We are a start-up teaching software to tell young carrots from weeds, and we need pictures from real rows before this season ends.
We want a self-propelled field cart that straddles one bed and carries our recording equipment.

1. One cart this year, in a grower's field four weeks after order.
2. Furrow centres are 965 mm apart and furrow bottoms at least 200 mm wide. Beds with their leaves are up to 680 mm wide and 450 mm high; the cart must pass over without touching.
3. Record at 0.35 m/s, including in freshly tilled furrows where rolling resistance reaches 30 % of the weight. Allow 65 N m at each driven wheel for a few seconds.
4. Turn round on a headland 4 m deep.
5. Carry our equipment, about 15 kg: a desktop computer (427 x 410 x 210 mm), 19 inch monitor, keyboard, gamepad, folding light diffuser, two cameras looking down, a scanner and a satellite receiver. Computer and monitor need 120 V, 200 W together. The receiver's antenna has a 5/8-11 socket and wants no metal more than 10 degrees above it.
6. One hour of recording per charge.
7. At most 100 kg ready to run, on a trailer bed 2.2 x 1.45 m.
8. A stop button, or loss of power, must halt it within 0.5 m. It must then stay put on a 10 % ramp.
9. Dust, dew and wet soil; we stop for rain. Stones load a wheel to 2.5 times its resting load. Mains sockets need ground-fault protection.
10. Punctures are mended in the field with hand tools.
11. Aim for 9,000 dollars in parts, without our equipment.
12. The maker is a general prototype shop; it and its suppliers offer casting, moulding, printing, machining, sheet work, welding, woodwork, plating, painting and electronics.

---

## What a soft furrow asks of the wheels

I plan on 80 kg, but the parts add up to about 90 kg, or 883 N. With two driven wheels of 330 mm radius, the worst furrow asks 883 x 0.30 x 0.33 / 2 = 44 N m of each. The left side carries about 53 % of the weight, so its wheel needs 46 N m. Turning on the spot in that soil needs about 63 N m, an estimate still to be tested. Recording speed is 10 wheel turns a minute.

A rear wheel rests with up to about 230 N on it, so a stone makes that 580 N. I use this load for the castors.

## Straddling the bed and still turning round

Bicycle wheels of 26 inches are cheap, in stock and narrow enough for a furrow. The front pair is driven at the 965 mm track, each wheel between two legs. The inner legs leave 766 mm for the bed.

Four fixed wheels would be simplest, but to turn, the rear pair must be dragged sideways. With about 430 N on it, friction of 0.6 and a 1.28 m wheelbase, that takes 330 N m. The driven wheels can give only 2 x 76 / 0.33 x 0.48 = 220 N m. So the rear wheels are swivel castors with 170 mm of trail, and the cart steers by running its front wheels at different speeds.

## Keeping the motors out of the crop

A motor with gearbox and encoder is 188 mm long. Two at axle height inside the legs would cut the passage to 390 mm; two outside would make the frame 1,540 mm wide, too much for the trailer. I put them on top of the frame and bring the power down by chain.

Each 12 V gearmotor gives 10.6 N m at 57 rpm, and 15.6 N m at the driver's 12.5 A limit. A 12-tooth pinion and a 63-tooth sprocket multiply this by 5.25. After about 7 % of losses the wheel gets 52 N m rated and 76 N m peak, and about 10.8 rpm, or 0.37 m/s. A 54-tooth sprocket would run at 0.43 m/s, but its 44 N m rated would fall 2 short of what the left wheel needs in the worst furrow.

## A frame that needs no welding

Welded steel tube, 25 x 2 mm, would weigh about 19 kg over the frame's 13 m of bar, against 11 kg for 1 inch slotted aluminium profile. The extra 8 kg would bring the cart to 98 kg, and leave only 2 for the brakes, chain guards and hoods it still needs. Profile also needs only sawing, drilling and tapping, and lets me move things in the field.

Two side rails, 1,321 mm long, are joined by four cross rails. The 508 mm front legs have 45 degree braces, with laser-cut 6061 plates at the joints. The 6.35 mm axle plates have slots open at the bottom, so weight and chain pull press the axle into the slot's closed end.

## From motor to soil

The motor drives a 12 mm C45 jackshaft through a jaw coupling, which takes up misalignment. Chain pull and torque together make about 210 MPa at the pinion's key seat, against about 340 at which normalised C45 yields. But the shaft turns under this pull and the seat is a notch: its fatigue has to be worked out, and the shaft thickened if it falls short. Its two 6001 bearings sit in plywood cheeks glued into a plywood base. The worst bearing load is 476 N over 28 x 8 mm, or 2.1 MPa, against some 20 that birch plywood bears in its plane. Machined aluminium housings would do the same for more money, so the cost aim decides for plywood, laser-cut. A saddle under each motor takes the pull of its retaining strap.

The wheel sprocket meets grit and wet, so it is milled from 7075-T6 and hard-anodised. At about 0.7 kg it saves 1.3 kg a wheel against steel. Six M5 screws on a 44 mm circle hold its carrier to the hub: 6 x 5 kN x 0.15 x 22 mm = 99 N m by friction, against 76. The drive slides 33 mm aft to take up chain wear.

## Castor forks for a bicycle hub

A bought swivel carries a welded yoke of laser-cut S355. Plywood spacers widen its 76 mm to the hub's 100 mm, with metal bushes taking the bolts' grip. The legs are 6061 square tube with 3.2 mm walls. A 580 N knock rearward, on top of the weight, bends each by (290 x 0.92 + 115 x 0.39) N x 241 mm = 75 N m, or 41 MPa. Turned sleeves stop the bolts from crushing the tubes.

## Deck and sensors

The deck is 6 mm plywood with holes at 25.4 mm pitch, so ropes, ties and bolts can go almost anywhere. Cameras and scanner hang from the middle cross rail. The scanner turns 45 degrees each way about a crosswise axis. Its middle lies within 10 mm of that axis, so its 0.16 kg asks under 0.02 N m of a servo rated at 0.6. The antenna stands on a turned post.

## Two supplies and a stop

Two bought 45 Ah marine batteries keep motor current away from the computer. The right one feeds the drives. The left one feeds the inverter, which has ground-fault outlets. Each has a 30 A breaker. The stop button, a broken stop wire or lost drive power releases relays that lay each motor across a brake resistor. Cables lie on the deck, many of them tied through its holes; those of the sensors below pass it in grommets.

## Building it and mending a puncture

Rails come first, with their slot nuts, then legs, front wheels, sensors and deck. Castors, drives, electrics and equipment follow. For a front tyre, open the chain's link and draw the skewer; the wheel drops out once the cart is lifted. For a rear one, draw the skewer and take the outer leg off its two bolts.

## Against the brief

The model that follows has none of the changes asked for here; all of them hold up its release.

- **One cart in four weeks:** not shown; delivery times have to be asked for, the changes below included. Stock profile, bicycle parts and laser cutting serve it; nothing needs a mould or die.
- **Bed and furrow:** missed: it clears the leaves only when running straight and centred, and steering corrections in the row are to be tested. The passage is 766 mm wide; the lowest things over the bed are a loose strap end at 501 mm and the cameras at 533, less what the tyres sink in; the strap end must be tied up. The castors run 41 mm outboard of the front wheels, so the tyres use 89 mm of each furrow. Their outer skewer heads pass the next beds' leaves by only 19 mm and touch them beyond about 6 degrees of swing, so sharp turns belong on the headland. The castors must move inboard, as far as their swinging tyres leave each other room: about 20 mm each, as the pivots stand 1,046 mm apart and each tyre reaches 500. Beyond about 13 degrees they would still touch the leaves. How to carry their plates there has to be worked out: they hang from the side rails, and on the left the inverter's bolts stand where a further rail would run.
- **Speed:** 0.37 m/s at the top. Whether wheel slip in a tilled furrow then leaves 0.35 is to be tested, but 6 % uses up the margin and more is likely. A stronger, faster gearmotor has to be chosen, with drivers and fuses to suit, as fewer sprocket teeth cost torque.
- **Worst tilled furrow:** torque met by calculation at the 90 kg drawn. The left wheel needs 46 N m against 10.6 x 63 / 12 x 0.93 = 52 N m rated. At the full 100 kg it would need nearly all of that, 981 x 0.53 x 0.30 x 0.33 = 51 N m, too close on guessed losses: the new gearmotor must cover this, and the motors' heat is to be tested. Grip is to be tested too: the front wheels must push with 0.6 of the load they carry, all that the friction used above gives, so weight must move forward.
- **65 N m peak:** met by calculation with 76 N m, 13 over the estimate for turning on the spot. Even 65 N m is a push of 197 N from a wheel that carries about 220 N, so in loose soil the tyre may slip first.
- **Headland:** met for room; whether the tyres grip well enough to turn there is to be tested. A castor's pivot is 1.23 m from the turning centre and its tyre reaches 0.50 m further: a 3.5 m circle. With the friction of 0.6 used above, a front tyre grips for only 0.6 x 220 x 0.33 = 44 N m, against 63 in tilled soil. A question to the buyer: is the headland firm? If not, each front wheel must carry 63 / 0.33 / 0.6 = 318 N; which loads can move forward for that has to be worked out.
- **Equipment:** all has a place. The monitor's top is 8.6 degrees above the antenna's ground plane: met. Camera coverage is to be tested with the lenses.
- **One hour:** to be tested. It draws about 17 and 20 Ah from 45 Ah batteries. Keeping the brakes asked for below released adds about 2 x 20 W / 12 V = 3 Ah to the first, and the stronger gearmotors add more.
- **Mass and trailer:** met as drawn, about 90 kg and 1,940 x 1,290 mm with the castors trailing, including a jacket laid over one battery. Brakes, chain guards, hoods and what the stronger gearmotors add must together stay under 10 kg, to be weighed.
- **Stopping:** estimated at 0.1 m, to be tested. If only the computer's battery fails, the need is missed: stopping rests on the driver boards' software, also to be tested. A relay held in by the inverter's outlets must then open the stop lines too; its place and wiring have to be worked out. **Holding on a ramp: missed.** It creeps at about 0.04 m/s and must be chocked; I left out a mechanical brake. Each jackshaft needs a spring-applied one, released only through relays that the stop lines hold in, as their 3 A fuse can't feed two coils of about 20 W. At the full 100 kg and with 63 teeth it must hold over 981 x 0.53 x 0.10 x 0.33 / 5.25 = 3.3 N m. Its mounting and its circuit have to be worked out.
- **Environment:** missed. The deck is painted and the jackshaft bearings are sealed, but varnish on the other wood and coating on the boards aren't in the model yet, and computer, monitor and inverter stand open to dew and dust. Each needs a vented, filtered hood, the monitor's with a window, that leaves the battery beside them, and its hydrogen, outside; how much filter keeps them cool has to be worked out, and then tested. Against dew and dust, cable plugs outside the hoods get self-fusing tape, and those on the boards contact grease. Ground-fault outlets: met.
- **Stone shocks:** to be tested, above all at the yoke's top plate.
- **Punctures:** met with hand tools, and a block under the frame while the wheel is out.
- **Cost:** not costed; the parts must be priced against the 9,000 dollars. Bicycle wheels, plywood drive mounts and rope lashings serve it.

An open coupling could wind in a sleeve, so a bent sheet guard stands over each, bolted to the drive's base; the cheeks on either side close its ends. The chains have no guards, so people must keep clear while it is powered. Sheet guards must enclose them, and come off for a puncture; how these fit between leg and spokes, and follow the drive as it slides, has to be worked out.

design.py (build123d, millimetres) builds the pieces and their assembly, and ends with product, the parts list, where each made piece names the folder of its shop programs. Its other words: bodies: what moves as one, the first standing still; joins: how the copies of a body hold; joints: a tree, each at 0 in the pose drawn; couples: gears, screws, belts and cables; rolls: how it runs on the floor; order: each copy with the way it comes from, and how far; show: about six seconds of the product at work; along: threaded on before the wire is fixed; yearly: how many are made in a year; spec: the ratings, loads, sizes and flows of such a product; drives: what moves each axis; harnesses: wires and cables with their ends, holds and runs, cut to length. Part 1 of 3:

FILE: design.py
"""CarrotBot: a bed-straddling field cart on four bicycle wheels.

Two chain-driven wheels in front, two swivel castors behind. x forward from the front legs, y to the left, z up.
"""
from itertools import product as grid
from math import acos, asin, atan2, cos, degrees, dist, hypot, pi, radians, sin, sqrt

from build123d import *


SIDES = {"right": -1, "left": 1}
INCH = 25.4
THICK_PLATE, PLATE, SHEET = 6.35, 4.76, 3.04
THIN_PLY, THICK_PLY = 6, 12
CLEAR = {3: 3.4, 4: 4.5, 5: 5.5, 6: 6.6, 8: 8.5, 10: 10.5}  # clearance holes by thread

# Wheels
WHEEL_R, TYRE_W, KNOB_H, KNOBS = 330, 48, 3.5, 54
BEAD_R, RIM_R, RIM_W, RIM_DEPTH, RIM_WALL = 279.5, 286, 23, 25, 2  # ISO 5775 559 x 19
SPOKES, SPOKE_D, SPOKE_CROSS = 36, 2, 60
DRIVE_HUB_W, CASTOR_HUB_W = 135, 100
DRIVE_AXLE, CASTOR_AXLE, AXLE_PLAY = (10, 146), (9, 108), 0.2  # standard hollow quick-release axles: diameter, length
SKEWER_D, SKEWER_L, SKEWER_HEAD, SKEWER_NUT_L = 5, 165, 19, 13  # a rear hub's bolt-on skewer spans either fork
DISC_PCD, DISC_BORE, DISC_BOSS, DISC_FACE = 44, 34, 55, 52.2  # IS six-bolt disc mount, its face from the wheel's middle
TRACK, AXLE_X = 965, -35

BAR, BAR_R, CORE_D = INCH, 2, 5
HALF = BAR / 2
SLOT = [(3.25, 0), (3.25, 2.2), (7.3, 2.2), (7.3, 3.6), (2.7, 8.2)]  # half width, depth
LIP, SLOT_NUT = SLOT[1][1], (18, 4.6)
SLOT_ROOM = SLOT[-1][1] - LIP
END_TAP, END_CLIP = 20, (24.8, 11, 1.2)  # the profile's standard end fastener
RAIL_TOP = 725
RAIL_Z, RAIL_UNDER = RAIL_TOP - HALF, RAIL_TOP - BAR
FORK_HALF = DRIVE_HUB_W / 2 + THICK_PLATE + HALF
OUTER_Y, INNER_Y = TRACK / 2 + FORK_HALF, TRACK / 2 - FORK_HALF
MIDDLE_X, BEARER_X, REAR_X = -21 * INCH, -39 * INCH, -50 * INCH  # cross rails
NOSE_X, TAIL_X = 1.5 * INCH, REAR_X - HALF
CROSS_L, FORK_RAIL_L, CASTOR_RAIL_L = 2 * OUTER_Y - BAR, -MIDDLE_X - BAR, BEARER_X - REAR_X - BAR
CASTOR_RAIL_X = (BEARER_X + REAR_X) / 2
LEG_L = 20 * INCH
BRACE_Z = 215  # where the 45 degree brace's centre line meets the leg's
BRACE_L = (RAIL_UNDER - BRACE_Z - HALF) * sqrt(2)
TEE_HOLES = [(-INCH, 0), (0, 0), (INCH, 0), (0, -INCH), (0, -2 * INCH)]
GUSSET_X, GUSSET_W = -388, 127
GUSSET_RAIL, GUSSET_BRACE = (-402, -480), (-402, -432, -462)  # x of the screws
AXLE_LEG, AXLE_BRACE = (298, 374), (-125, -85)  # z of the screws on the leg, x of those on the brace

# Castors
CASTOR_HOLES, CASTOR_PLATE = (66.7, 92.1), (101.6, 114.3, 6)  # 4 x 4-1/2 inch top plate
PIVOT_X, PIVOT_Y = -1145, OUTER_Y - CASTOR_HOLES[1] / 2
CASTOR_RAIL_Y, CASTOR_BOLT_X = OUTER_Y - CASTOR_HOLES[1], [PIVOT_X + s * CASTOR_HOLES[0] / 2 for s in (-1, 1)]
TRAIL, RAKE = 170, 23
CASTOR_LEG, TUBE_WALL = (-80, 345), 3.175  # its ends, from the axle
YOKE_BOLTS, BOLT_NECK = (241, 329), (8.4, 3)  # from the axle; the carriage bolts' square and its length
SWIVEL_H, SWIVEL_SPIGOT = 19, 40
YOKE_ENDS, YOKE_SKIRT, YOKE_TIP_R = (-58, 42), 16, 20
YOKE_HALF = CASTOR_HUB_W / 2 - THICK_PLY
SPACER = (128, 50)
SPACER_BUSH = (8.4, 16, THICK_PLY)  # keeps the spacer's wood out of the yoke bolts' grip
CRUSH_SLEEVE = (15.875, CLEAR[10], 18.8)  # outside, bore, length
DECK_SPACER = (6.4, 12, THIN_PLY)  # keeps the deck's wood out of the castor bolts' grip

# Chain drive, ANSI 41
PITCH, ROLLER_D, CHAIN_W, LINKS = 12.7, 7.77, 6.35, 116
SEAT_R, SEAT_ANGLE, TOOTH_RISE, TOOTH_W = 4, 130, 2.5, 5.5  # ISO 606 tooth gap, chain 085
TOOTH_BEVEL = (4.5, 0.8)  # on both sides: down from the tip, and across
SPROCKET_TEETH, PINION_TEETH, CENTRES = 63, 12, 487.5
BASE_W, BASE_L, BASE_OUT = 8 * INCH, 12 * INCH, 600
BASE_TOP, BASE_SCREW_X = RAIL_TOP + THICK_PLY, 80
CHEEK_W, CHEEK_H, CHEEK_R, SHAFT_RISE = 184, 78.5, 68, 44.5
TAB_W, TAB_X, TAB_PLAY = 30, 45, 0.4
OUTER_CHEEK_Y, INNER_CHEEK_Y, MOTOR_CHEEK_Y = 582, 383, 316
WINDOW = (176, 24)
SHAFT_Z = BASE_TOP + SHAFT_RISE
SHAFT_X = AXLE_X - sqrt(CENTRES ** 2 - (SHAFT_Z - WHEEL_R) ** 2)
CHAIN_Y = TRACK / 2 - DISC_FACE + TOOTH_W / 2
COUPLING_D, COUPLING_HUB, COUPLING_GAP, SPIDER_W, JAW_ANGLE = 30, 18.5, 13, 10, 50  # jaw coupling, size 14
COUPLING_IN, COUPLING_SCREW = 324, 9
COUPLING_OUT = COUPLING_IN + 2 * COUPLING_HUB + COUPLING_GAP
GUARD_Y, GUARD_L = (MOTOR_CHEEK_Y + INNER_CHEEK_Y) / 2, 54
GUARD_IN, GUARD_SCREW, GUARD_FOOT = 28, 45, 56  # from the shaft's line: its walls' inner faces, its screws and its feet's ends
SHAFT_D, SHAFT_IN, SHAFT_L = 12, COUPLING_OUT - COUPLING_HUB, 237
JOURNAL_D = SHAFT_D - 0.03  # f7: slides through bearings, pinion and coupling
BEARING_D, BEARING_W, BEARING_SEAT, BEARING_LIP = 28, 8, 28.3, 23  # sealed 6001, bedded in epoxy
CLIP_GROOVE, CLIP_T, CLIP_PLAY = (11.5, 1.1), 1, 0.3  # DIN 471 12 x 1
SHAFT_CLIPS = [y + s * (THICK_PLY / 2 + CLIP_PLAY + CLIP_T / 2) - SHAFT_IN for y, s in ((INNER_CHEEK_Y, -1), (OUTER_CHEEK_Y, 1))]
KEY, KEY_L, KEY_SEAT, KEYWAY_TO, SET_SCREW_L = 4, 16, 2.5, 7.8, 6  # DIN 6885 4 x 4
PINION_HUB_D, PINION_L, PINION_SCREW = 30, 22, 13
PINION_IN = CHAIN_Y - TOOTH_W / 2
SHAFT_KEYS = (COUPLING_OUT - COUPLING_SCREW - SHAFT_IN, PINION_IN + PINION_SCREW - SHAFT_IN)
MOTOR_D, GEARBOX_L, MOTOR_L, MOTOR_PILOT, MOTOR_PCD = 63, 70, 170, 32, 52
MOTOR_FACE = MOTOR_CHEEK_Y - THICK_PLY / 2
ENCODER_D, ENCODER_L = 38, 18
CARRIER_D, CARRIER_PCD = 110, 90
SPROCKET_BORE, SPROCKET_LEAD_IN = DISC_BOSS + TAB_PLAY, 0.5
SADDLE_Y, SADDLE_ENDS, SADDLE_H, SADDLE_TAB, SADDLE_NUT = 217, (-29, 80), 30.5, 20, (60, 8)
# The drive slides forward to close the chain, and aft to take up two pitches of wear; then a pair of links comes out
SLACK_TRAVEL, TENSION_TRAVEL = 5, 33
STRAP_Y, STRAP_W, STRAP_T = {"right": -250, "left": 185}, 25, 1.2
STRAP_WRAP_Y, STRAP_SLACK_AT, STRAP_TIP_AT = 342, (-372, 72), (126.5, 120, -216)

VOLTS, MOTOR_AMPS, PEAK_AMPS, GEAR_RATIO = 12, 8.5, 12.5, 59  # the drivers limit the peak
# With 90 kg, each wheel needs 23 N m on firm soil, 36 to 44 in a tilled furrow, and 63 to turn on the spot there
WHEEL_RATED, WHEEL_PEAK, WHEEL_RPM = 52, 76, 10.8  # N m, and 0.37 m/s

# Sensors
CAMERA_Y, CAMERA_Z, CAMERA, CAMERA_SCREWS = 5.5 * INCH, 612, (29, 44, 74), 38
PAN_Z, BEND_R, TIP_R = 630, 4, 4
PAN_YOKE_W, PAN_YOKE_IN, PAN_YOKE_DROP, PAN_YOKE_SCREWS = 36, 50, 44, 50
CRADLE_H, CRADLE_OUT, CRADLE_BACK, CRADLE_NOSE = 50, 38, 30, 14
SERVO, SERVO_OFFSET, SERVO_HOLES, HORN_PCD = (20, 40), 10, (10, 49), 14  # standard servo size
SERVO_WINDOW, IDLER_SEAT = (20.6, 40.6), 13.03
SCANNER, SCANNER_HOLES, SCANNER_WINDOW = 50, [(-20, -20), (20, 20)], (18, 14)
IDLER_D, IDLER_W, IDLER_SPACER = 13, 5, (6.35, 4.2, 11)  # 624; the spacer's outside, bore and length
POST_D, POST_H, STUD_D, STUD_L, STUD_PITCH = INCH, 295, 15.875, 18, INCH / 11  # 5/8-11 survey stud
STUD_RELIEF, POST_TAP = (12.5, 5), (16, 21)

# Deck and what stands on it
DECK_TOP, DECK_HALF, PEG_D = RAIL_TOP + THIN_PLY, OUTER_Y + HALF, 6.35
NOTCH_X, NOTCH_Y, STRIP_X = round(SHAFT_X - BASE_W / 2 - TENSION_TRAVEL) - 2, 292, -63.5
DECK_SIDE_SCREWS = [(x * INCH, s * OUTER_Y) for x, s in grid((-15.5, -27.5, -37.5, -48.5), (-1, 1))]
DECK_CROSS_SCREWS = {0: (-20, -13, -6, 3), MIDDLE_X: (-9, 9), REAR_X: (-15, 15)}  # in peg holes, by their number
GROMMET_D, GROMMET_BORE = 28, 22
GROMMETS = [(-19.5 * INCH, -CAMERA_Y), (-19.5 * INCH, CAMERA_Y), (-23.5 * INCH, 0.5 * INCH)]
STOP_AT, STOP_D, STOP_LUG_PITCH = (-22.5 * INCH, -19.5 * INCH), 16, 3
BOARDS = {"Driver board": ((114, 112), (4 * INCH, 4 * INCH)), "Power board": ((88, 112), (3 * INCH, 4 * INCH))}  # size, pitch of the holes
BOARD_T, BOARD_HOLE_D, BOARD_R, STANDOFF = 1.6, 3.2, 3, 10
DRIVER_AT = {side: (-3.5 * INCH, s * 2.5 * INCH) for side, s in SIDES.items()}
POWER_AT = (-18 * INCH, -15.5 * INCH)
BOARD_POSTS = [(x + i * BOARDS[board][1][0] / 2, y + j * BOARDS[board][1][1] / 2)
               for board, places in (("Driver board", DRIVER_AT.values()), ("Power board", [POWER_AT])) for x, y in places for i, j in grid((-1, 1), repeat=2)]
BATTERY, BATTERY_X, BATTERY_Y = (273, 172, 205), -30.5 * INCH, 17.5 * INCH  # BCI group 24M
TERMINAL, HANDLE_H, CAP_H, BOOT_GRIP = (105, 62, 10), 38, 6, 0.3
COMPUTER, COMPUTER_AT, BEZEL = (426.8, 410, 210), (-33.5 * INCH, 75), 45
DIFFUSER, DIFFUSER_AT = (251.5, 225, 24), (-35 * INCH, 105)  # half length, half width, thickness
MONITOR, MONITOR_AT, MONITOR_YAW, MONITOR_LIFT, FOOT_H = (410, 340), (-475, 439), 6, 46, 14
MONITOR_CLAMP_AT, MONITOR_CLAMP = (-19 * INCH, 17 * INCH), (8 * INCH, 30)
INVERTER, INVERTER_AT, INVERTER_HOLES, INVERTER_FOOT = (214, 158, 65), (-45.5 * INCH, 17.5 * INCH), 7 * INCH, 17
KEYBOARD, KEYBOARD_AT = (130, 440), (-1215, 75)
TAPE, TAPE_PITCH = (80, 25, 3), 240  # under the keyboard
EARTH_Y, EARTH_HOLE_D, TOOTHED_WASHER, LUG_T = 12.5 * INCH, 15, (6.4, 11, 0.7), 1.5
GAMEPAD_AT, GAMEPAD_YAW = (-925, 45), -45
BREAKER_AT = {"right": (-37 * INCH, -12.5 * INCH), "left": (-37 * INCH, 18.5 * INCH)}
BREAKER_HOLES, BREAKER_STUDS, BREAKER_DECK = 3 * INCH, 44, 24
RECEIVER, RECEIVER_AT, RECEIVER_HOLES = (70, 84, 32), (-30 * INCH, -10 * INCH), 4 * INCH
ANTENNA_AT = (BEARER_X + 2 * INCH, -9.5 * INCH)  # no metal stands more than 9 degrees above its ground plane
FLANGE_T, ROPE_D = 3, 5
ROPE_X, ROPE_Y, DIFFUSER_ROPE_Y = -31 * INCH, 17 * INCH, 5 * INCH
COMPUTER_ROPE_X, COMPUTER_ROPE_Y = -31.5 * INCH, 3 * INCH  # both lie tight round the case, under the diffuser
JACKET_YAW = 56
JACKET = [((-229, 148), (-202, 109), 24), ((-216, 190), (-150, 112), 48), ((-150, 256), (-80, 140), 66), ((-90, 309), (-25, 185), 105),
          ((-7, 338), (22, 205), 125), ((77, 368), (70, 210), 130), ((155, 310), (116, 199), 115), ((241, 238), (152, 159), 85),
          ((302, 151), (176, 93), 62), ((368, 62), (228, 34), 46), ((392, -8), (275, -8), 34)]  # outer point, inner point, half depth

CUT = Mode.SUBTRACT


# ---------------------------------------------------------------- shared features

def polar(r, angle, about=(0, 0)):
    return about[0] + r * cos(radians(angle)), about[1] + r * sin(radians(angle))


def frame(origin, z=(0, 0, 1), x=None):
    return Plane(origin, x_dir=x or ((0, 1, 0) if abs(z[0]) > 0.9 else (1, 0, 0)), z_dir=z).location


def block(x0, x1, y0, y1, z0, z1, mode=Mode.ADD):
    with Locations(((x0 + x1) / 2, (y0 + y1) / 2, (z0 + z1) / 2)):
        Box(abs(x1 - x0), abs(y1 - y0), abs(z1 - z0), mode=mode)


def rod(d, z0, z1, mode=Mode.ADD):
    with Locations((0, 0, (z0 + z1) / 2)):
        Cylinder(d / 2, abs(z1 - z0), mode=mode)


def hexagon(flats, z0, z1, mode=Mode.ADD):
    with BuildSketch(Plane.XY.offset(z0)) as outline:
        RegularPolygon(flats / 2, 6, major_radius=False)
    extrude(outline.sketch, z1 - z0, mode=mode)


def outline_of(points):
    """A closed polygon in the open sketch, whichever way round its points run."""
    area = sum(a[0] * b[1] - a[1] * b[0] for a, b in zip(points, [*points[1:], points[0]]))
    Polygon(*(points if area > 0 else points[::-1]), align=None)


def turned(points, mode=Mode.ADD):
    """A body of revolution about z through (radius, z) points."""
    with BuildSketch(Plane.XZ) as section:
        outline_of(points)
    revolve(section.sketch, Axis.Z, mode=mode)


def slab(length, width, r, z0, z1, at=(0, 0), mode=Mode.ADD):
    with BuildSketch(Plane((*at, z0))) as outline:
        RectangleRounded(length, width, r)
    extrude(outline.sketch, z1 - z0, mode=mode)


def rims(part, d):
    """The circular edges of diameter d about the z axis."""
    return part.edges().filter_by(GeomType.CIRCLE).filter_by(lambda e: abs(2 * e.radius - d) < 0.01 and hypot(e.arc_center.X, e.arc_center.Y) < 0.01)


# ---------------------------------------------------------------- frame

def profile():
    with BuildSketch() as section:
        RectangleRounded(BAR, BAR, BAR_R)
        flank = [(HALF - depth, w) for w, depth in SLOT]
        with PolarLocations(0, 4):
            Polygon(*flank, *[(x, -y) for x, y in flank[::-1]], align=None, mode=CUT)
        Circle(CORE_D / 2, mode=CUT)
    return section.sketch


# Each rail along its own x: its ends, whether the core is tapped M6, and its level and upright holes for screws and keys.
# The middle rail is a second front rail, the castors' bearer a second rear rail
RAILS = {
    "side": dict(ends=(TAIL_X, NOSE_X), level=[0, MIDDLE_X, BEARER_X, REAR_X]),
    "front": dict(ends=(-CROSS_L / 2, CROSS_L / 2), tapped=True, level=[-INNER_Y, INNER_Y]),
    "rear": dict(ends=(-CROSS_L / 2, CROSS_L / 2), tapped=True, level=[-CASTOR_RAIL_Y, CASTOR_RAIL_Y], upright=[EARTH_Y]),
    "fork": dict(ends=(-FORK_RAIL_L / 2, FORK_RAIL_L / 2), tapped=True),
    "castor": dict(ends=(-CASTOR_RAIL_L / 2, CASTOR_RAIL_L / 2), tapped=True, upright=[x - CASTOR_RAIL_X for x in CASTOR_BOLT_X]),
    "leg": dict(ends=(0, LEG_L)),
}


def rail(ends, tapped=False, level=(), upright=()):
    with BuildPart() as bar:
        extrude(Plane.YZ.offset(ends[0]) * profile(), ends[1] - ends[0])
        for x, way in zip(ends, (1, -1)) if tapped else ():
            with Locations(frame((x, 0, 0), (way, 0, 0))):
                rod(6, 0, END_TAP, CUT)
        for x in level:
            with Locations(frame((x, 0, 0), (0, 1, 0))):
                rod(CLEAR[6], -HALF, HALF, CUT)
        for x in upright:
            with Locations((x, 0)):
                rod(CLEAR[6], -HALF, HALF, CUT)
    return bar.part


def make_side_rail():
    return rail(**RAILS["side"])


def make_front_rail():
    return rail(**RAILS["front"])


def make_rear_rail():
    return rail(**RAILS["rear"])


def make_fork_rail():
    return rail(**RAILS["fork"])


def make_castor_rail():
    return rail(**RAILS["castor"])


def make_leg():
    return rail(**RAILS["leg"])


def make_brace():
    with BuildPart() as brace:
        extrude(Plane.YZ.offset(-BAR) * profile(), BRACE_L + 2 * BAR)
        split(bisect_by=Plane((0, 0, 0), z_dir=(1, -1, 0)))
        split(bisect_by=Plane((BRACE_L, 0, 0), z_dir=(-1, -1, 0)))
    return brace.part


def make_tee_plate():
    with BuildPart() as plate:
        with BuildSketch() as outline:
            half = [(HALF, -2.5 * INCH), (1.5 * INCH, -HALF), (1.5 * INCH, HALF)]
            outline_of([*half, *[(-x, y) for x, y in half[::-1]]])
            fillet(outline.vertices(), 2)
            with Locations(TEE_HOLES):
                Circle(CLEAR[6] / 2, mode=CUT)
        extrude(amount=PLATE)
    return plate.part


def make_gusset():
    """Joins a brace to the rail above it. Origin: its front edge, on the rail's centre line."""
    top, tip = HALF - 1, BRACE_Z - HALF * sqrt(2) - GUSSET_X - RAIL_Z
    with BuildPart() as gusset:
        with BuildSketch() as outline:
            outline_of([(0, top), (-GUSSET_W, top), (-GUSSET_W, tip + GUSSET_W), (0, tip)])
            fillet(outline.vertices(), 2)
            with Locations([(x - GUSSET_X, 0) for x in GUSSET_RAIL] + [(x - GUSSET_X, BRACE_Z - x - RAIL_Z) for x in GUSSET_BRACE]):
                Circle(CLEAR[6] / 2, mode=CUT)
        extrude(amount=PLATE / 2, both=True)
    return gusset.part


def make_axle_plate():
    """Joins a brace to its leg, and is the dropout between them: weight and chain press the axle into the top of its slot. Origin: the axle."""
    low, slot = -50, DRIVE_AXLE[0] + AXLE_PLAY
    with BuildPart() as plate:
        with BuildSketch() as outline:
            outline_of([(52, low), (52, 62), (-78, 62), (-122, 18), (-54, low)])
            Rectangle(slot, -low, align=(Align.CENTER, Align.MAX), mode=CUT)
            fillet(outline.vertices().filter_by(lambda v: abs(v.Y) > 1), 4)
            Circle(slot / 2, mode=CUT)
            with Locations([(-AXLE_X, z - WHEEL_R) for z in AXLE_LEG] + [(x - AXLE_X, BRACE_Z - x - WHEEL_R) for x in AXLE_BRACE]):
                Circle(CLEAR[6] / 2, mode=CUT)
        extrude(amount=THICK_PLATE / 2, both=True)
    return plate.part


def make_deck():
    """Pegboard: 1/4 inch holes at 1 inch pitch, notched for the two drives."""
    rounds = [(*at, GROMMET_D) for at in GROMMETS] + [(*STOP_AT, STOP_D + 0.3), (*ANTENNA_AT, POST_D + 0.6), (REAR_X, EARTH_Y, EARTH_HOLE_D)]
    rounds += [(*at, CLEAR[6]) for at in DECK_SIDE_SCREWS] + [(*at, DECK_SPACER[1] + 1) for at in grid(CASTOR_BOLT_X, (-CASTOR_RAIL_Y, CASTOR_RAIL_Y))]
    rounds += [(COMPUTER_ROPE_X, COMPUTER_AT[1] + s * (COMPUTER[1] + ROPE_D) / 2, CLEAR[6]) for s in (-1, 1)]
    travel, midway = SLACK_TRAVEL + TENSION_TRAVEL, SHAFT_X + (SLACK_TRAVEL - TENSION_TRAVEL) / 2
    by_saddle = {0: (SADDLE_TAB + travel, THICK_PLY + TAB_PLAY), SADDLE_NUT[0]: (CLEAR[6] + travel, CLEAR[6])}
    slots = [(midway + dx, s * SADDLE_Y, *size) for s in (-1, 1) for dx, size in by_saddle.items()]
    slots += [(SHAFT_X - MOTOR_D / 2 - 2.5 - k * TENSION_TRAVEL / 2, y, 6, STRAP_W + 2) for y in STRAP_Y.values() for k in range(3)]  # a strap takes the one behind its motor
    notches = [((NOTCH_X + front) / 2, s * (NOTCH_Y + DECK_HALF) / 2, front - NOTCH_X, DECK_HALF - NOTCH_Y) for s, front in ((-1, STRIP_X), (1, HALF))]
    rows, columns = range(round(REAR_X / INCH), 1), range(-int(DECK_HALF / INCH), int(DECK_HALF / INCH) + 1)
    pegs = [(i * INCH, j * INCH) for i, j in grid(rows, columns)]
    pegs = [p for p in pegs if all(dist(p, (x, y)) > d / 2 + 9 for x, y, d in rounds)
            and all(abs(p[0] - x) > w / 2 + 9 or abs(p[1] - y) > h / 2 + 9 for x, y, w, h in slots + notches)]
    with BuildPart() as deck:
        with BuildSketch():
            with Locations(((TAIL_X + HALF) / 2, 0)):
                Rectangle(HALF - TAIL_X, 2 * DECK_HALF)
            for x, y, w, h in slots + notches:
                with Locations((x, y)):
                    Rectangle(w, h, mode=CUT)
            for x, y, d in rounds + [(*at, CLEAR[3]) for at in BOARD_POSTS]:
                with Locations((x, y)):
                    Circle(d / 2, mode=CUT)
        extrude(amount=THIN_PLY)
        with Locations(pegs):
            Hole(PEG_D / 2, 2 * THIN_PLY)
    return deck.part


def make_castor_leg():
    """Square tube along x, with the axle at the origin."""
    with BuildPart() as leg:
        with BuildSketch(Plane.YZ.offset(CASTOR_LEG[0])):
            Rectangle(BAR, BAR)
            Rectangle(BAR - 2 * TUBE_WALL, BAR - 2 * TUBE_WALL, mode=CUT)
        extrude(amount=CASTOR_LEG[1] - CASTOR_LEG[0])
        Hole((CASTOR_AXLE[0] + AXLE_PLAY) / 2)
        with Locations([(x, 0) for x in YOKE_BOLTS]):
            Hole(CLEAR[8] / 2)
    return leg.part


def make_crush_sleeve():
    """Stands inside a castor leg round each bolt and the skewer, so that their nuts don't flatten the tube."""
    with BuildPart() as sleeve:
        rod(CRUSH_SLEEVE[0], 0, CRUSH_SLEEVE[2])
        Hole(CRUSH_SLEEVE[1] / 2)
    return sleeve.part


def make_castor_spacer():
    with BuildPart() as spacer:
        with BuildSketch():
            RectangleRounded(*SPACER, 4)
            with GridLocations(YOKE_BOLTS[1] - YOKE_BOLTS[0], 0, 2, 1):
                Circle((SPACER_BUSH[1] + TAB_PLAY) / 2, mode=CUT)
        extrude(amount=THICK_PLY / 2, both=True)
    return spacer.part


def make_yoke_cheek():
    """One side of the castor's welded yoke: x from the pivot, y from the top of the crown."""
    bolts = [polar(along, 90 - RAKE, (-TRAIL, WHEEL_R - RAIL_UNDER + SWIVEL_H)) for along in YOKE_BOLTS]
    rear, front = [(x, -YOKE_SKIRT) for x in YOKE_ENDS]
    touch = lambda p, s: polar(YOKE_TIP_R, degrees(atan2(p[1] - bolts[0][1], p[0] - bolts[0][0]) + s * acos(YOKE_TIP_R / dist(p, bolts[0]))), bolts[0])
    with BuildPart() as cheek:
        with BuildSketch():
            with BuildLine():
                Polyline(touch(rear, 1), rear, (rear[0], -PLATE), (front[0], -PLATE), front, touch(front, -1))
                RadiusArc(touch(front, -1), touch(rear, 1), YOKE_TIP_R)
            make_face()
            with Locations(bolts):
                Rectangle(BOLT_NECK[0] + TAB_PLAY, BOLT_NECK[0] + TAB_PLAY, rotation=-RAKE, mode=CUT)
        extrude(amount=PLATE / 2, both=True)
    return cheek.part


def make_yoke_crown():
    """It laps half of each cheek for a corner weld, and goes over the swivel's spigot"""
    with BuildPart() as crown:
        block(*YOKE_ENDS, PLATE / 2 - YOKE_HALF, YOKE_HALF - PLATE / 2, 0, PLATE)
        Hole((SWIVEL_SPIGOT + TAB_PLAY) / 2)
    return crown.part


# ---------------------------------------------------------------- drive

def make_drive_base():
    """x = 0 lies under the jackshaft; y counts from the cart's middle."""
    with BuildPart() as base:
        with BuildSketch():
            with Locations((0, BASE_OUT - BASE_L / 2)):
                RectangleRounded(BASE_W, BASE_L, 2)
            with Locations((0, CHAIN_Y)):
                RectangleRounded(*WINDOW, 6, mode=CUT)
            with Locations(list(grid((-TAB_X, TAB_X), (OUTER_CHEEK_Y, INNER_CHEEK_Y, MOTOR_CHEEK_Y)))):
                Rectangle(TAB_W + TAB_PLAY, THICK_PLY + TAB_PLAY, mode=CUT)
            with Locations([*grid((-BASE_SCREW_X, BASE_SCREW_X), (INNER_Y, OUTER_Y)), (-GUARD_SCREW, GUARD_Y), (GUARD_SCREW, GUARD_Y)]):
                Circle(CLEAR[6] / 2, mode=CUT)
        extrude(amount=THICK_PLY)
    return base.part


def cheek_outline():
    """A round-topped cheek with two tabs, about the shaft's centre."""
    centre, foot = (0, CHEEK_H - CHEEK_R - SHAFT_RISE), (CHEEK_W / 2, -SHAFT_RISE)
    touch = polar(CHEEK_R, degrees(atan2(foot[1] - centre[1], foot[0]) + acos(CHEEK_R / dist(centre, foot))), centre)
    with BuildSketch() as outline:
        with BuildLine():
            Polyline((-touch[0], touch[1]), (-foot[0], foot[1]), foot, touch)
            ThreePointArc(touch, (0, CHEEK_H - SHAFT_RISE), (-touch[0], touch[1]))
        make_face()
        with Locations((-TAB_X, -SHAFT_RISE), (TAB_X, -SHAFT_RISE)):
            Rectangle(TAB_W, THICK_PLY - 0.5, align=(Align.CENTER, Align.MAX))
    return outline.sketch


def make_bearing_cheek():
    with BuildPart() as cheek:
        extrude(cheek_outline(), THICK_PLY / 2, both=True)
        with Locations((0, 0, THICK_PLY / 2)):
            CounterBoreHole(BEARING_LIP / 2, BEARING_SEAT / 2, BEARING_W)
        chamfer(rims(cheek, BEARING_SEAT).sort_by(Axis.Z)[-1], 0.6)
    return cheek.part


def make_motor_cheek():
    with BuildPart() as cheek:
        extrude(cheek_outline(), THICK_PLY / 2, both=True)
        Hole((MOTOR_PILOT + 0.3) / 2)
        with PolarLocations(MOTOR_PCD / 2, 4, 45):
            Hole(CLEAR[5] / 2)
    return cheek.part


def make_motor_saddle():
    """Takes the strap's pull off the gearbox. It slides with the drive as the chain is tensioned, and a screw from below then clamps it"""
    with BuildPart() as saddle:
        with BuildSketch():
            with Locations((SADDLE_ENDS[0], 0)):
                Rectangle(SADDLE_ENDS[1] - SADDLE_ENDS[0], SADDLE_H, align=Align.MIN)
            with Locations(SADDLE_NUT):
                Rectangle(CLEAR[6], 2 * SADDLE_NUT[1], mode=CUT)
                Rectangle(SLOT_NUT[0] + TAB_PLAY, SLOT_ROOM, align=(Align.CENTER, Align.MIN), mode=CUT)
            Rectangle(SADDLE_TAB, THIN_PLY - 0.5, align=(Align.CENTER, Align.MAX))
            with Locations((0, SHAFT_Z - DECK_TOP)):
                Circle(MOTOR_D / 2, mode=CUT)
        extrude(amount=THICK_PLY / 2, both=True)
    return saddle.part


def make_coupling_guard():
    """Stands on the drive's base over the coupling; the cheeks on either side close its ends."""
    wall, top = GUARD_IN + SHEET, SHAFT_RISE + GUARD_IN
    bends = (([(GUARD_IN, top), (wall, SHEET)], BEND_R), ([(GUARD_IN, 0), (wall, top + SHEET)], BEND_R + SHEET))
    with BuildPart() as guard:
        with BuildSketch(Plane.XZ) as section:
            half = [(GUARD_IN, top), (GUARD_IN, 0), (GUARD_FOOT, 0), (GUARD_FOOT, SHEET), (wall, SHEET), (wall, top + SHEET)]
            outline_of([*half, *[(-x, y) for x, y in half[::-1]]])
            for corners, r in bends:
                fillet(section.vertices().filter_by(lambda v: any(dist((abs(v.X), v.Y), at) < 0.01 for at in corners)), r)
        extrude(amount=GUARD_L / 2, both=True)
        with GridLocations(2 * GUARD_SCREW, 0, 2, 1):
            rod(CLEAR[6], 0, SHEET, CUT)
    return guard.part


def key_seat(z):
    with BuildSketch(Plane((SHAFT_D / 2 - KEY_SEAT, 0, z), x_dir=(0, 0, 1), z_dir=(1, 0, 0))) as seat:
        SlotOverall(KEY_L, KEY)
    extrude(seat.sketch, KEY, mode=CUT)


def make_jackshaft():
    with BuildPart() as shaft:
        rod(JOURNAL_D, 0, SHAFT_L)
        chamfer(rims(shaft, JOURNAL_D), 0.6)
        r, w = CLIP_GROOVE[0] / 2, CLIP_GROOVE[1] / 2
        for z in SHAFT_CLIPS:
            turned([(r, z - w), (SHAFT_D, z - w), (SHAFT_D, z + w), (r, z + w)], CUT)
        for z in SHAFT_KEYS:
            key_seat(z)
    return shaft.part


def pitch_radius(teeth):
    return PITCH / 2 / sin(pi / teeth)


def tip_radius(teeth):
    return pitch_radius(teeth) + TOOTH_RISE


def toothed(teeth):
    """ISO 606 teeth for ANSI 41 chain, with a roller seat on +x. The flanks lean, so that each roller hands most of the pull on to the next."""
    step, seat, tip = 360 / teeth, (pitch_radius(teeth), 0), tip_radius(teeth)
    foot_angle, flank = 180 - (SEAT_ANGLE - 90 / teeth) / 2, 0.12 * ROLLER_D * (teeth + 2)
    foot, centre = polar(SEAT_R, foot_angle, seat), polar(SEAT_R + flank, foot_angle, seat)
    crest = degrees(atan2(centre[1], centre[0]) - acos((hypot(*centre) ** 2 + tip ** 2 - flank ** 2) / (2 * hypot(*centre) * tip)))
    with BuildSketch() as outline:
        with BuildLine():
            for a in (k * step for k in range(teeth)):
                enter, leave = [polar(hypot(*foot), a + s * degrees(atan2(foot[1], foot[0]))) for s in (-1, 1)]
                RadiusArc(polar(tip, a - crest), enter, -flank)
                ThreePointArc(enter, polar(seat[0] - SEAT_R, a), leave)
                RadiusArc(leave, polar(tip, a + crest), -flank)
                RadiusArc(polar(tip, a + crest), polar(tip, a + step - crest), -tip)
        make_face()
    return outline.sketch


def toothed_disc(teeth):
    """The teeth, bevelled on both sides to lead the chain on."""
    extrude(toothed(teeth), TOOTH_W)
    (down, side), tip = TOOTH_BEVEL, tip_radius(teeth)
    for z, s in ((0, 1), (TOOTH_W, -1)):
        turned([(tip - 2 * down, z - s * side), (tip + down, z - s * side), (tip + down, z + 2 * s * side)], CUT)


def make_pinion():
    """Its bore is reamed, with a keyway toward +x and an M4 set screw over the key."""
    with BuildPart() as pinion:
        toothed_disc(PINION_TEETH)
        rod(PINION_HUB_D, TOOTH_W, PINION_L)
        rod(SHAFT_D, 0, PINION_L, CUT)
        chamfer([rims(pinion, PINION_HUB_D).sort_by(Axis.Z)[-1], *rims(pinion, SHAFT_D)], 0.5)
        block(0, KEYWAY_TO, -KEY / 2, KEY / 2, 0, PINION_L, CUT)
        with Locations(frame((0, 0, PINION_SCREW), (1, 0, 0))):
            rod(4, SHAFT_D / 2, PINION_HUB_D, CUT)
    return pinion.part


def make_wheel_sprocket():
    """Bolted to the carrier and centred on the hub's boss; hard-anodised against grit and wet."""
    with BuildPart() as sprocket:
        toothed_disc(SPROCKET_TEETH)
        Hole(SPROCKET_BORE / 2)
        chamfer(rims(sprocket, SPROCKET_BORE), SPROCKET_LEAD_IN)
        with PolarLocations(CARRIER_PCD / 2, 6):
            Hole(CLEAR[5] / 2)
    return sprocket.part


def make_sprocket_carrier():
    """Takes the place of a brake disc on the hub"""
    with BuildPart() as carrier:
        rod(CARRIER_D, 0, SHEET)
        Hole(DISC_BORE / 2)
        for circle in (DISC_PCD, CARRIER_PCD):
            with PolarLocations(circle / 2, 6):
                Hole(CLEAR[5] / 2)
    return carrier.part


# ---------------------------------------------------------------- sensor mounts and clamps

def make_camera_plate():
    """Hangs from the middle rail; the lower hole takes the camera's 1/4-20 foot screw."""
    drop = CAMERA_Z - RAIL_Z
    with BuildPart() as plate:
        with BuildSketch() as outline:
            half = [(CAMERA[1] / 2, drop - 25), (CAMERA[1] / 2, -2 * INCH), (32, -HALF), (32, HALF - 1)]
            outline_of([*half, *[(-x, y) for x, y in half[::-1]]])
            fillet(outline.vertices(), 3)
            with Locations((-CAMERA_SCREWS / 2, 0), (CAMERA_SCREWS / 2, 0), (0, drop)):
                Circle(CLEAR[6] / 2, mode=CUT)
        extrude(amount=PLATE)
    return plate.part


def channel(inside, web, tip):
    """The section of a bent U: flanges at +-inside, the web's inner face at y = web, the flanges' ends at y = tip."""
    with BuildSketch() as section:
        for grow, mode in ((SHEET, Mode.ADD), (0, CUT)):
            with Locations((0, web + grow)):
                RectangleRounded(2 * (inside + grow), 2 * (web - tip), BEND_R + grow, align=(Align.CENTER, Align.MAX), mode=mode)
        split(bisect_by=Plane((0, tip, 0), z_dir=(0, 1, 0)))
    return section.sketch


SERVO_SCREWS = [(i * SERVO_HOLES[0] / 2, j * SERVO_HOLES[1] / 2 - SERVO_OFFSET) for i, j in grid((-1, 1), repeat=2)]
HORN_SCREWS = [polar(HORN_PCD / 2, a) for a in range(45, 360, 90)]


def make_pan_yoke():
    """Origin on the pan axis (y): the servo sits in the left flange, the idler bearing in the right one."""
    top = RAIL_UNDER - PAN_Z
    with BuildPart() as yoke:
        extrude(Plane.YZ * channel(PAN_YOKE_IN, top - SHEET, -PAN_YOKE_DROP), PAN_YOKE_W / 2, both=True)
        fillet(yoke.edges().filter_by(Axis.Y).group_by(Axis.Z)[0], TIP_R)
        with GridLocations(0, PAN_YOKE_SCREWS, 1, 2):
            rod(CLEAR[6], 0, top, CUT)
        with Locations((0, PAN_YOKE_IN, -SERVO_OFFSET)):
            Box(SERVO_WINDOW[0], 4 * SHEET, SERVO_WINDOW[1], mode=CUT)
        with Locations([frame((x, PAN_YOKE_IN, z), (0, 1, 0)) for x, z in SERVO_SCREWS]):
            rod(3, 0, SHEET, CUT)
        with Locations(frame((0, -PAN_YOKE_IN, 0), (0, -1, 0))):
            rod(IDLER_SEAT, 0, SHEET, CUT)  # a 624 bearing, bonded in where its screw draws it
    return yoke.part


def make_scanner_cradle():
    with BuildPart() as cradle:
        extrude(Rot(0, 0, 90) * channel(CRADLE_OUT - SHEET, CRADLE_BACK, -CRADLE_NOSE), CRADLE_H / 2, both=True)
        fillet(cradle.edges().filter_by(Axis.Y).group_by(Axis.X)[-1], TIP_R)
        with Locations([frame((x, 0, z), (0, 1, 0)) for x, z in HORN_SCREWS] + [frame((0, y, z), (-1, 0, 0)) for y, z in SCANNER_HOLES]):
            rod(CLEAR[3], 0, CRADLE_OUT, CUT)
        with Locations(frame((0, 0, 0), (0, -1, 0))):
            rod(IDLER_SPACER[1], 0, CRADLE_OUT, CUT)
        with Locations((-CRADLE_BACK, 0, 0)):
            Box(4 * SHEET, *SCANNER_WINDOW, mode=CUT)
    return cradle.part


def make_idler_spacer():
    with BuildPart() as spacer:
        rod(IDLER_SPACER[0], 0, IDLER_SPACER[2])
        Hole(IDLER_SPACER[1] / 2)
    return spacer.part


def make_antenna_post():
    neck, top = POST_H + STUD_RELIEF[1], POST_H + STUD_L
    with BuildPart() as post:
        turned([(0, 0), (POST_D / 2 - 0.5, 0), (POST_D / 2, 0.5), (POST_D / 2, POST_H - 0.5), (POST_D / 2 - 0.5, POST_H), (STUD_RELIEF[0] / 2, POST_H),
                (STUD_RELIEF[0] / 2, neck), (STUD_D / 2, neck), (STUD_D / 2, top - 1.6), (STUD_D / 2 - 1.6, top), (0, top)])
        rod(6, 0, POST_TAP[0], CUT)
        rod(5, 0, POST_TAP[1], CUT)
    return post.part


def make_monitor_clamp():
    """A bar that presses the monitor's foot onto the deck."""
    with BuildPart() as clamp:
        with BuildSketch():
            SlotCenterToCenter(*MONITOR_CLAMP, rotation=90)
            with GridLocations(0, MONITOR_CLAMP[0], 1, 2):
                Circle(CLEAR[6] / 2, mode=CUT)
        extrude(amount=THICK_PLY)
    return clamp.part


def bare_board(size, holes):
    with BuildPart() as board:
        slab(*size, BOARD_R, 0, BOARD_T)
        with GridLocations(*holes, 2, 2):
            Hole(BOARD_HOLE_D / 2)
    return board.part


def make_driver_board():
    return bare_board(*BOARDS["Driver board"])


def make_power_board():
    return bare_board(*BOARDS["Power board"])


# ---------------------------------------------------------------- bought: fasteners and bearings

BUTTON = {3: (5.7, 1.65, 2), 5: (9.5, 2.75, 3), 6: (10.5, 3.3, 4)}  # head diameter, height, key
CAP = {4: (7, 4, 3), 5: (8.5, 5, 4), 6: (10, 6, 5)}
HEX = {4: (7, 3.2), 5: (8, 4.7), 6: (10, 5.2), 8: (13, 6.8)}  # across flats, nut height
WASHER = {5: (5.3, 10, 1), 6: (6.4, 12, 1.6), 8: (8.4, 16, 1.6)}
WIDE_WASHER, THICK_WASHER = (6.4, 18, 1.6), (6.4, 17, 3)


def button_screw(d, length, flange=0, shank=0):
    across, high, key = BUTTON[d]
    with BuildPart() as screw:
        with BuildSketch(Plane.XZ):
            with BuildLine():
                r = (shank or d) / 2
                Polyline((0.62 * key, high), (0, high), (0, -length), (r - 0.1 * d, -length), (r, 0.1 * d - length), (r, 0), (across / 2, 0), (across / 2, 0.15 * high))
                RadiusArc((across / 2, 0.15 * high), (0.62 * key, high), -0.55 * across)
            make_face()
        revolve(axis=Axis.Z)
        if flange:
            rod(flange, 0, 1.2)
        hexagon(key, 0.35 * high, high, CUT)
    return screw.part


def cap_screw(d, length):
    across, high, key = CAP[d]
    with BuildPart() as screw:
        turned([(0, -length), (0.4 * d, -length), (d / 2, 0.1 * d - length), (d / 2, 0), (across / 2, 0), (across / 2, 0.9 * high), (across / 2 - 0.1 * high, high), (0, high)])
        hexagon(key, 0.45 * high, high, CUT)
    return screw.part


def hex_bolt(d, length):
    with BuildPart() as bolt:
        turned([(0, -length), (d / 2 - 0.6, -length), (d / 2, 0.6 - length), (d / 2, 0), (0, 0)])
        hexagon(HEX[d][0], 0, round(2 * d / 3, 1))
    return bolt.part


def nut(d, insert=0):
    flats, high = HEX[d]
    with BuildPart() as body:
        hexagon(flats, 0, high)
        if insert:
            turned([(0, high), (0.47 * flats, high), (0.4 * flats, high + insert), (0, high + insert)])
        Hole(d / 2)
    return body.part


def ring(bore, outside, width):
    with BuildPart() as body:
        rod(outside, 0, width)
        Hole(bore / 2)
    return body.part


def make_carriage_bolt():
    with BuildPart() as bolt:
        with BuildSketch(Plane.XZ):
            with BuildLine():
                shank = Polyline((0, 4.8), (0, -55), (3.4, -55), (4, -54.4), (4, 0), (9, 0), (9, 0.8))
                RadiusArc(shank @ 1, shank @ 0, -12.2)
            make_face()
        revolve(axis=Axis.Z)
        Box(BOLT_NECK[0], *BOLT_NECK, align=(Align.CENTER, Align.CENTER, Align.MAX))
    return bolt.part


def make_set_screw():
    with BuildPart() as screw:
        turned([(0, -SET_SCREW_L), (1.5, -SET_SCREW_L), (2, 0.5 - SET_SCREW_L), (2, 0), (0, 0)])
        hexagon(2, -2.3, 0, CUT)
    return screw.part


def make_key():
    with BuildPart() as key:
        with BuildSketch():
            SlotOverall(KEY_L, KEY)
        extrude(amount=KEY)
    return key.part


def make_circlip():
    with BuildPart() as clip:
        with BuildSketch():
            with Locations((-0.3, 0)):
                Circle(7.25)
            with Locations((7, 0)):
                RectangleRounded(4, 8.4, 1.2)
            Circle(CLIP_GROOVE[0] / 2, mode=CUT)
            Rectangle(10, 1.6, align=(Align.MIN, Align.CENTER), mode=CUT)
            with Locations((7.3, -2.5), (7.3, 2.5)):
                Circle(0.85, mode=CUT)
        extrude(amount=CLIP_T / 2, both=True)
    return clip.part


def make_tube_plug():
    w = HALF - TUBE_WALL
    with BuildPart() as plug:
        slab(BAR, BAR, 1, 0, 2)
        chamfer(plug.edges().group_by(Axis.Z)[-1], 0.8)
        block(-w, w, -w, w, -7, 0)
        block(2 - w, w - 2, 2 - w, w - 2, -7, 0, CUT)
    return plug.part


def make_tape():
    with BuildPart() as tape:
        slab(*TAPE[:2], 2, 0, TAPE[2])
    return tape.part


def make_slot_nut():
    """Lies along x. Its sprung ball stands on the slot's floor and presses its top under the lips, so that it stays where it is put."""
    half = [(5.2, 0), (5.2, -1.4), (4.2, -3.4), (2.2, -SLOT_NUT[1])]
    with BuildPart() as body:
        with BuildSketch(Plane.YZ):
            outline_of([*half, *[(-y, z) for y, z in half[::-1]]])
        extrude(amount=SLOT_NUT[0] / 2, both=True)
        with Locations((6.2, 0, 1.75 - SLOT_ROOM)):
            Sphere(1.75)
        Hole(3)
    return body.part


def make_end_clip():
    """Lies along x behind one rail's lips; its wings reach through into the slots of the rail that butts there, whose end is at z = 0."""
    length, width, t = END_CLIP
    with BuildPart() as clip:
        slab(length, width, 1, LIP, LIP + t)
        for s in (-1, 1):
            block(s * (length / 2 - t), s * length / 2, 0.05 - SLOT[0][0], SLOT[0][0] - 0.05, -3, LIP)
        Hole(WASHER[6][0] / 2)
    return clip.part


def make_standoff():
    with BuildPart() as post:
        hexagon(5.5, 0, STANDOFF)
        Hole(1.5)
    return post.part


def make_grommet():
    a, b, c = GROMMET_BORE / 2, GROMMET_D / 2, GROMMET_D / 2 + 2
    with BuildPart() as grommet:
        turned([(a, -1), (a + 1, -2), (c, -2), (c, 0), (b, 0), (b, THIN_PLY), (c, THIN_PLY), (c, THIN_PLY + 2), (a + 1, THIN_PLY + 2), (a, THIN_PLY + 1)])
    return grommet.part


# ---------------------------------------------------------------- bought: bicycle wheels (axis z, freewheel toward +z) and castor swivels

BALL_D, BALL_R, BALLS = 6.35, 11, 9  # cup-and-cone bearings
DRIVE_RACES, CASTOR_RACES = (-49, 28), (-34, 34)
DRIVE_LACING, CASTOR_LACING = ((-35, 20), 29), ((-32, 32), 20.5)  # the flanges' places, and the radius of their holes
REFLECTOR_R, REFLECTOR_AT = 222, 47
RIM_FOOT, VALVE_AT = RIM_R - RIM_DEPTH, 5


def lacing(flanges, hole_r):
    """Each spoke's end in the rim and in its hub flange."""
    return [(Vector(*polar(RIM_FOOT + 2, k * 360 / SPOKES), 0), Vector(*polar(hole_r, k * 360 / SPOKES + SPOKE_CROSS * (-1) ** (k // 2)), flanges[k % 2])) for k in range(SPOKES)]


def laced_wheel(shell, races, flanges, hole_r, disc=False):
    """Hub shell with its cups, 36 spokes crossed three times, nipples and a hollow rim."""
    w, cup = RIM_W / 2, BALL_R + BALL_D / 2 + 0.02
    with BuildPart() as wheel:
        turned([(7, shell[0][1]), *shell, (7, shell[-1][1])])
        rod(2 * cup, races[0] + BALL_D / 2 + 0.02, -DRIVE_HUB_W, CUT)
        rod(2 * cup, races[1] - BALL_D / 2 - 0.02, DRIVE_HUB_W, CUT)
        if disc:
            with PolarLocations(DISC_PCD / 2, 6):
                rod(5, -DISC_FACE, 10 - DISC_FACE, CUT)
        wall = [(RIM_FOOT, 3), (RIM_FOOT + 7, 8.5), (RIM_FOOT + 15, w), (RIM_R, w), (RIM_R, w - RIM_WALL), (BEAD_R, w - RIM_WALL)]
        room = [(RIM_FOOT + 3, 2.5), (RIM_FOOT + 8, 7), (BEAD_R - RIM_WALL, w - RIM_WALL)]
        for half, mode in ((wall, Mode.ADD), (room, CUT)):
            turned([*half, *[(r, -z) for r, z in half[::-1]]], mode)
        with Locations(Rot(0, 0, VALVE_AT) * Rot(0, 90, 0)):
            rod(6.4, RIM_FOOT - 1, RIM_R, CUT)
        spokes = []
        for eye, head in lacing(flanges, hole_r):
            with BuildPart(mode=Mode.PRIVATE) as spoke:
                turned([(0, 0), (2, 0), (2, 11), (SPOKE_D / 2, 11), (SPOKE_D / 2, (head - eye).length), (0, (head - eye).length)])
            spokes.append(Plane(eye, z_dir=head - eye) * spoke.part)
        add(spokes)
    return wheel.part


def make_drive_wheel():
    pilot, boss = DISC_BORE / 2 - 0.15, DISC_BOSS / 2
    shell = [(pilot - 0.5, -59), (pilot, -58.5), (pilot, -DISC_FACE), (boss, -DISC_FACE), (boss, 10 - DISC_FACE), (17, 10 - DISC_FACE), (17, -37.5), (33, -37.5), (33, -32.5),
             (13, -32.5), (10, -20), (10, 5), (13, 17.5), (33, 17.5), (33, 22.5), (17.4, 22.5), (17.4, 36)]
    return laced_wheel(shell, DRIVE_RACES, *DRIVE_LACING, disc=True)


def make_castor_wheel():
    half = [(9, 15), (17, 27), (24, 29.5), (24, 34.5), (16.5, 34.5), (16.5, 42)]
    return laced_wheel([*[(r, -z) for r, z in half[::-1]], *half], CASTOR_RACES, *CASTOR_LACING)

def axle(d, length, width, races):
    """Hollow axle with its cones, dust caps, spacers and locknuts."""
    with BuildPart() as shaft:
        rod(d, -length / 2, length / 2)
        chamfer(rims(shaft, d), 0.5)
        for s, z in zip((-1, 1), races):
            turned([(0, z - s * 1.45), (5, z - s * 1.45), (10.45, z + s * 4), (10.45, z + s * 5.5), (14.1, z + s * 5.5), (14.1, z + s * 7), (8, z + s * 7), (8, s * (width / 2 - 4)), (0, s * (width / 2 - 4))])
            hexagon(17, s * (width / 2 - 4), s * width / 2)
        Hole((SKEWER_D + AXLE_PLAY) / 2)
    return shaft.part


def make_drive_axle():
    return axle(*DRIVE_AXLE, DRIVE_HUB_W, DRIVE_RACES)


def make_castor_axle():
    return axle(*CASTOR_AXLE, CASTOR_HUB_W, CASTOR_RACES)


def make_skewer():
    r, head = SKEWER_D / 2, SKEWER_HEAD / 2
    with BuildPart() as skewer:
        turned([(0, -SKEWER_L), (r - 0.5, -SKEWER_L), (r, 0.5 - SKEWER_L), (r, 0), (head, 0), (head, 3), (head - 4, 8), (0, 8)])
        hexagon(5, 4, 8, CUT)
    return skewer.part


def make_skewer_nut():
    """Its face is serrated, and holds it against turning."""
    with BuildPart() as body:
        turned([(0, 0), (SKEWER_HEAD / 2, 0), (SKEWER_HEAD / 2, 5), (SKEWER_HEAD / 2 - 4, SKEWER_NUT_L), (0, SKEWER_NUT_L)])
        Hole(SKEWER_D / 2)
    return body.part


def make_ball_cage():
    with BuildPart() as cage:
        turned([(BALL_R - 0.5, -0.5), (BALL_R + 0.5, -0.5), (BALL_R + 0.5, 0.5), (BALL_R - 0.5, 0.5)])
        with PolarLocations(BALL_R, BALLS):
            Sphere(BALL_D / 2)
    return cage.part


def make_freewheel():
    """Six cogs that stay idle on the outboard side."""
    with BuildPart() as cluster:
        rod(44, 24, 58)
        for k, teeth in enumerate((24, 22, 20, 18, 16, 14)):
            with BuildSketch(Plane.XY.offset(28 + 5.5 * k)):
                outline_of([polar(pitch_radius(teeth) + rise, (n + part) * 360 / teeth) for n in range(teeth) for part, rise in ((0, -3.5), (0.35, -3.5), (0.675, 3))])
            extrude(amount=2)
        Hole(17.4)
    return cluster.part


def make_spoke_guard():
    with BuildPart() as guard:
        turned([(17.4, 22.5), (35, 22.5), (70, 19), (70, 20.5), (35, 24), (17.4, 24)])
    return guard.part


def casing(inset):
    """The tyre's section, or that of the room inside it."""
    w, bead, mid = TYRE_W / 2 - inset, RIM_W / 2 - RIM_WALL - inset, WHEEL_R - KNOB_H - TYRE_W / 2
    foot, neck = BEAD_R + max(inset - 2.5, 0), RIM_R + inset
    with BuildSketch(Plane.XZ) as section:
        with BuildLine():
            Polyline((neck, bead), (foot, bead), (foot, -bead), (neck, -bead))
            ThreePointArc((mid, -w), (mid + w, 0), (mid, w))
            for s in (-1, 1):
                TangentArc((mid, s * w), (neck, s * bead), tangent=(-1, 0))
        make_face()
    return section.sketch


def make_tyre():
    mid, step = WHEEL_R - KNOB_H - TYRE_W / 2, 360 / KNOBS
    with BuildPart() as knobs:
        for s in (-1, 1):
            crown = [(WHEEL_R - 8, 1.5 * s), (WHEEL_R, 1.5 * s), (WHEEL_R, 6 * s), (WHEEL_R - 2, 11 * s), (WHEEL_R - 8, 11 * s)]
            shoulder = [polar(r, s * a, (mid, 0)) for r, a in ((22, 40), (27, 42), (27, 60), (22, 62))]
            for section, lag in ((crown, s / 4), (shoulder, -s / 4)):
                with BuildSketch(Plane.XZ.rotated((0, 0, (lag + 0.3) * step))):
                    outline_of(section)
                revolve(axis=Axis.Z, revolution_arc=0.55 * step)
    with BuildPart() as tyre:
        revolve(casing(0), Axis.Z)
        with PolarLocations(0, KNOBS):
            add(knobs.part)
        revolve(casing(2.5), Axis.Z, mode=CUT)
    return tyre.part


def make_inner_tube():
    with BuildPart() as tube:
        revolve(casing(2.6), Axis.Z)
        revolve(casing(3.6), Axis.Z, mode=CUT)
        with Locations(Rot(0, 0, VALVE_AT) * Rot(0, 90, 0)):
            rod(6, RIM_FOOT - 22, BEAD_R + 0.6)
            rod(2, RIM_FOOT - 22, BEAD_R + 3, CUT)
    return tube.part


def make_reflector():
    with BuildPart() as reflector:
        with BuildSketch():
            with PolarLocations(REFLECTOR_R, 1, SPROCKET_PHASE + REFLECTOR_AT):
                SlotOverall(125, 28, rotation=90)
        extrude(amount=8, both=True)
        chamfer(reflector.edges().filter_by(Plane.XY), 1)
        with Locations([Plane(eye, z_dir=head - eye).location for eye, head in lacing(*DRIVE_LACING)]):
            rod(SPOKE_D, 0, 90, CUT)
    return reflector.part


def make_castor_plate():
    """Origin: the middle of its top face."""
    with BuildPart() as plate:
        slab(*CASTOR_PLATE[:2], 8, -CASTOR_PLATE[2], 0)
        turned([(0, -6), (40, -6), (38, -12), (8, -12), (8, -29.2), (14, -29.2), (14, -35), (0, -35)])
        with GridLocations(*CASTOR_HOLES, 2, 2):
            Hole(CLEAR[10] / 2)  # sold for 3/8 bolts
    return plate.part


def make_castor_swivel():
    """The turning race, with the spigot for a yoke."""
    with BuildPart() as race:
        rod(72, -SWIVEL_H, -12.05)
        rod(SWIVEL_SPIGOT, -29, -SWIVEL_H)
        Hole(8.05)
    return race.part


# ---------------------------------------------------------------- bought: chain, coupling and gearmotor

def chain_path():
    """The rollers' centres (x, z), and the angles at which a roller sits on the wheel's sprocket and on the pinion."""
    big, small, a, b = pitch_radius(SPROCKET_TEETH), pitch_radius(PINION_TEETH), (AXLE_X, WHEEL_R), (SHAFT_X, SHAFT_Z)
    line, spread = degrees(atan2(b[1] - a[1], b[0] - a[0])), degrees(acos((big - small) / CENTRES))
    rear, front, strand = line + spread, line - spread, CENTRES * sin(radians(spread)) / PITCH
    between = lambda p, q: lambda t: (p[0] + t * (q[0] - p[0]), p[1] + t * (q[1] - p[1]))
    stretches = [(SPROCKET_TEETH * (1 - spread / 180), lambda t: polar(big, rear + t * (360 - 2 * spread), a)),
                 (strand, between(polar(big, front, a), polar(small, front, b))),
                 (PINION_TEETH * spread / 180, lambda t: polar(small, front + t * 2 * spread, b)),
                 (strand, between(polar(small, rear, b), polar(big, rear, a)))]
    step, rollers = sum(n for n, _ in stretches) / LINKS, []
    for k in range(LINKS):
        run = k * step
        for n, point in stretches:
            if run <= n:
                rollers.append(point(run / n))
                break
            run -= n
    top = max(rollers, key=lambda p: p[1])
    return rollers, rear, degrees(atan2(top[1] - b[1], top[0] - b[0]))


ROLLERS, SPROCKET_PHASE, PINION_PHASE = chain_path()


def make_chain():
    links = []
    for gap, pin_d, pin_l in ((CHAIN_W, ROLLER_D, CHAIN_W), (CHAIN_W + 2.9, 3.58, 13.5)):
        with BuildPart() as link:
            with BuildSketch(Plane.XY.offset(gap / 2), Plane.XY.offset(-gap / 2 - 1.27)):
                Rectangle(PITCH, 6.6)
                with GridLocations(PITCH, 0, 2, 1):
                    Circle(4.8)
            extrude(amount=1.27)
            with GridLocations(PITCH, 0, 2, 1):
                Cylinder(pin_d / 2, pin_l)
        links.append(link.part)
    with BuildPart() as chain:
        add([frame(((p[0] + q[0]) / 2, 0, (p[1] + q[1]) / 2), (0, 1, 0), (q[0] - p[0], 0, q[1] - p[1])) * links[k % 2]
             for k, (p, q) in enumerate(zip(ROLLERS, [*ROLLERS[1:], ROLLERS[0]]))])
    return chain.part


def jaws(count):
    """The section of so many of a coupling's jaws."""
    with BuildSketch() as section:
        with PolarLocations(0, count, 45):
            outline_of([polar(r, s * JAW_ANGLE / 2) for r, s in ((1, -1), (COUPLING_D, -1), (COUPLING_D, 1), (1, 1))])
        Circle(COUPLING_D / 2, mode=Mode.INTERSECT)
        Circle(SHAFT_D / 2 + 1, mode=CUT)
    return section.sketch


def make_coupling_hub():
    with BuildPart() as hub:
        rod(COUPLING_D, 0, COUPLING_HUB)
        Hole(SHAFT_D / 2)
        chamfer(hub.edges().group_by(Axis.Z)[0], 0.5)
        block(0, KEYWAY_TO, -KEY / 2, KEY / 2, 0, COUPLING_HUB, CUT)
        extrude(Plane.XY.offset(COUPLING_HUB) * jaws(2), (COUPLING_GAP + SPIDER_W) / 2)
        with Locations(frame((0, 0, COUPLING_SCREW), (1, 0, 0))):
            rod(4, SHAFT_D / 2, COUPLING_D, CUT)
    return hub.part


def make_coupling_spider():
    with BuildPart() as spider:
        rod(COUPLING_D, -SPIDER_W / 2, SPIDER_W / 2)
        extrude(jaws(4), SPIDER_W, both=True, mode=CUT)
        Hole(SHAFT_D / 2 - 1)
    return spider.part


MOTOR_KEY = COUPLING_IN + COUPLING_SCREW - MOTOR_FACE


def make_gearbox():
    """Origin: the middle of the mounting face; the shaft points to +z."""
    with BuildPart() as case:
        r = MOTOR_D / 2
        turned([(6.03, 4), (MOTOR_PILOT / 2 - 0.5, 4), (MOTOR_PILOT / 2, 3.5), (MOTOR_PILOT / 2, 0), (r - 1, 0), (r, -1), (r, -20), (r - 0.6, -20.5), (r, -21),
                (r, -GEARBOX_L), (4.05, -GEARBOX_L), (4.05, 6 - GEARBOX_L), (26, 6 - GEARBOX_L), (26, -20), (6.03, -20)])
        with PolarLocations(MOTOR_PCD / 2, 4, 45):
            rod(5, -10, 0, CUT)
    return case.part
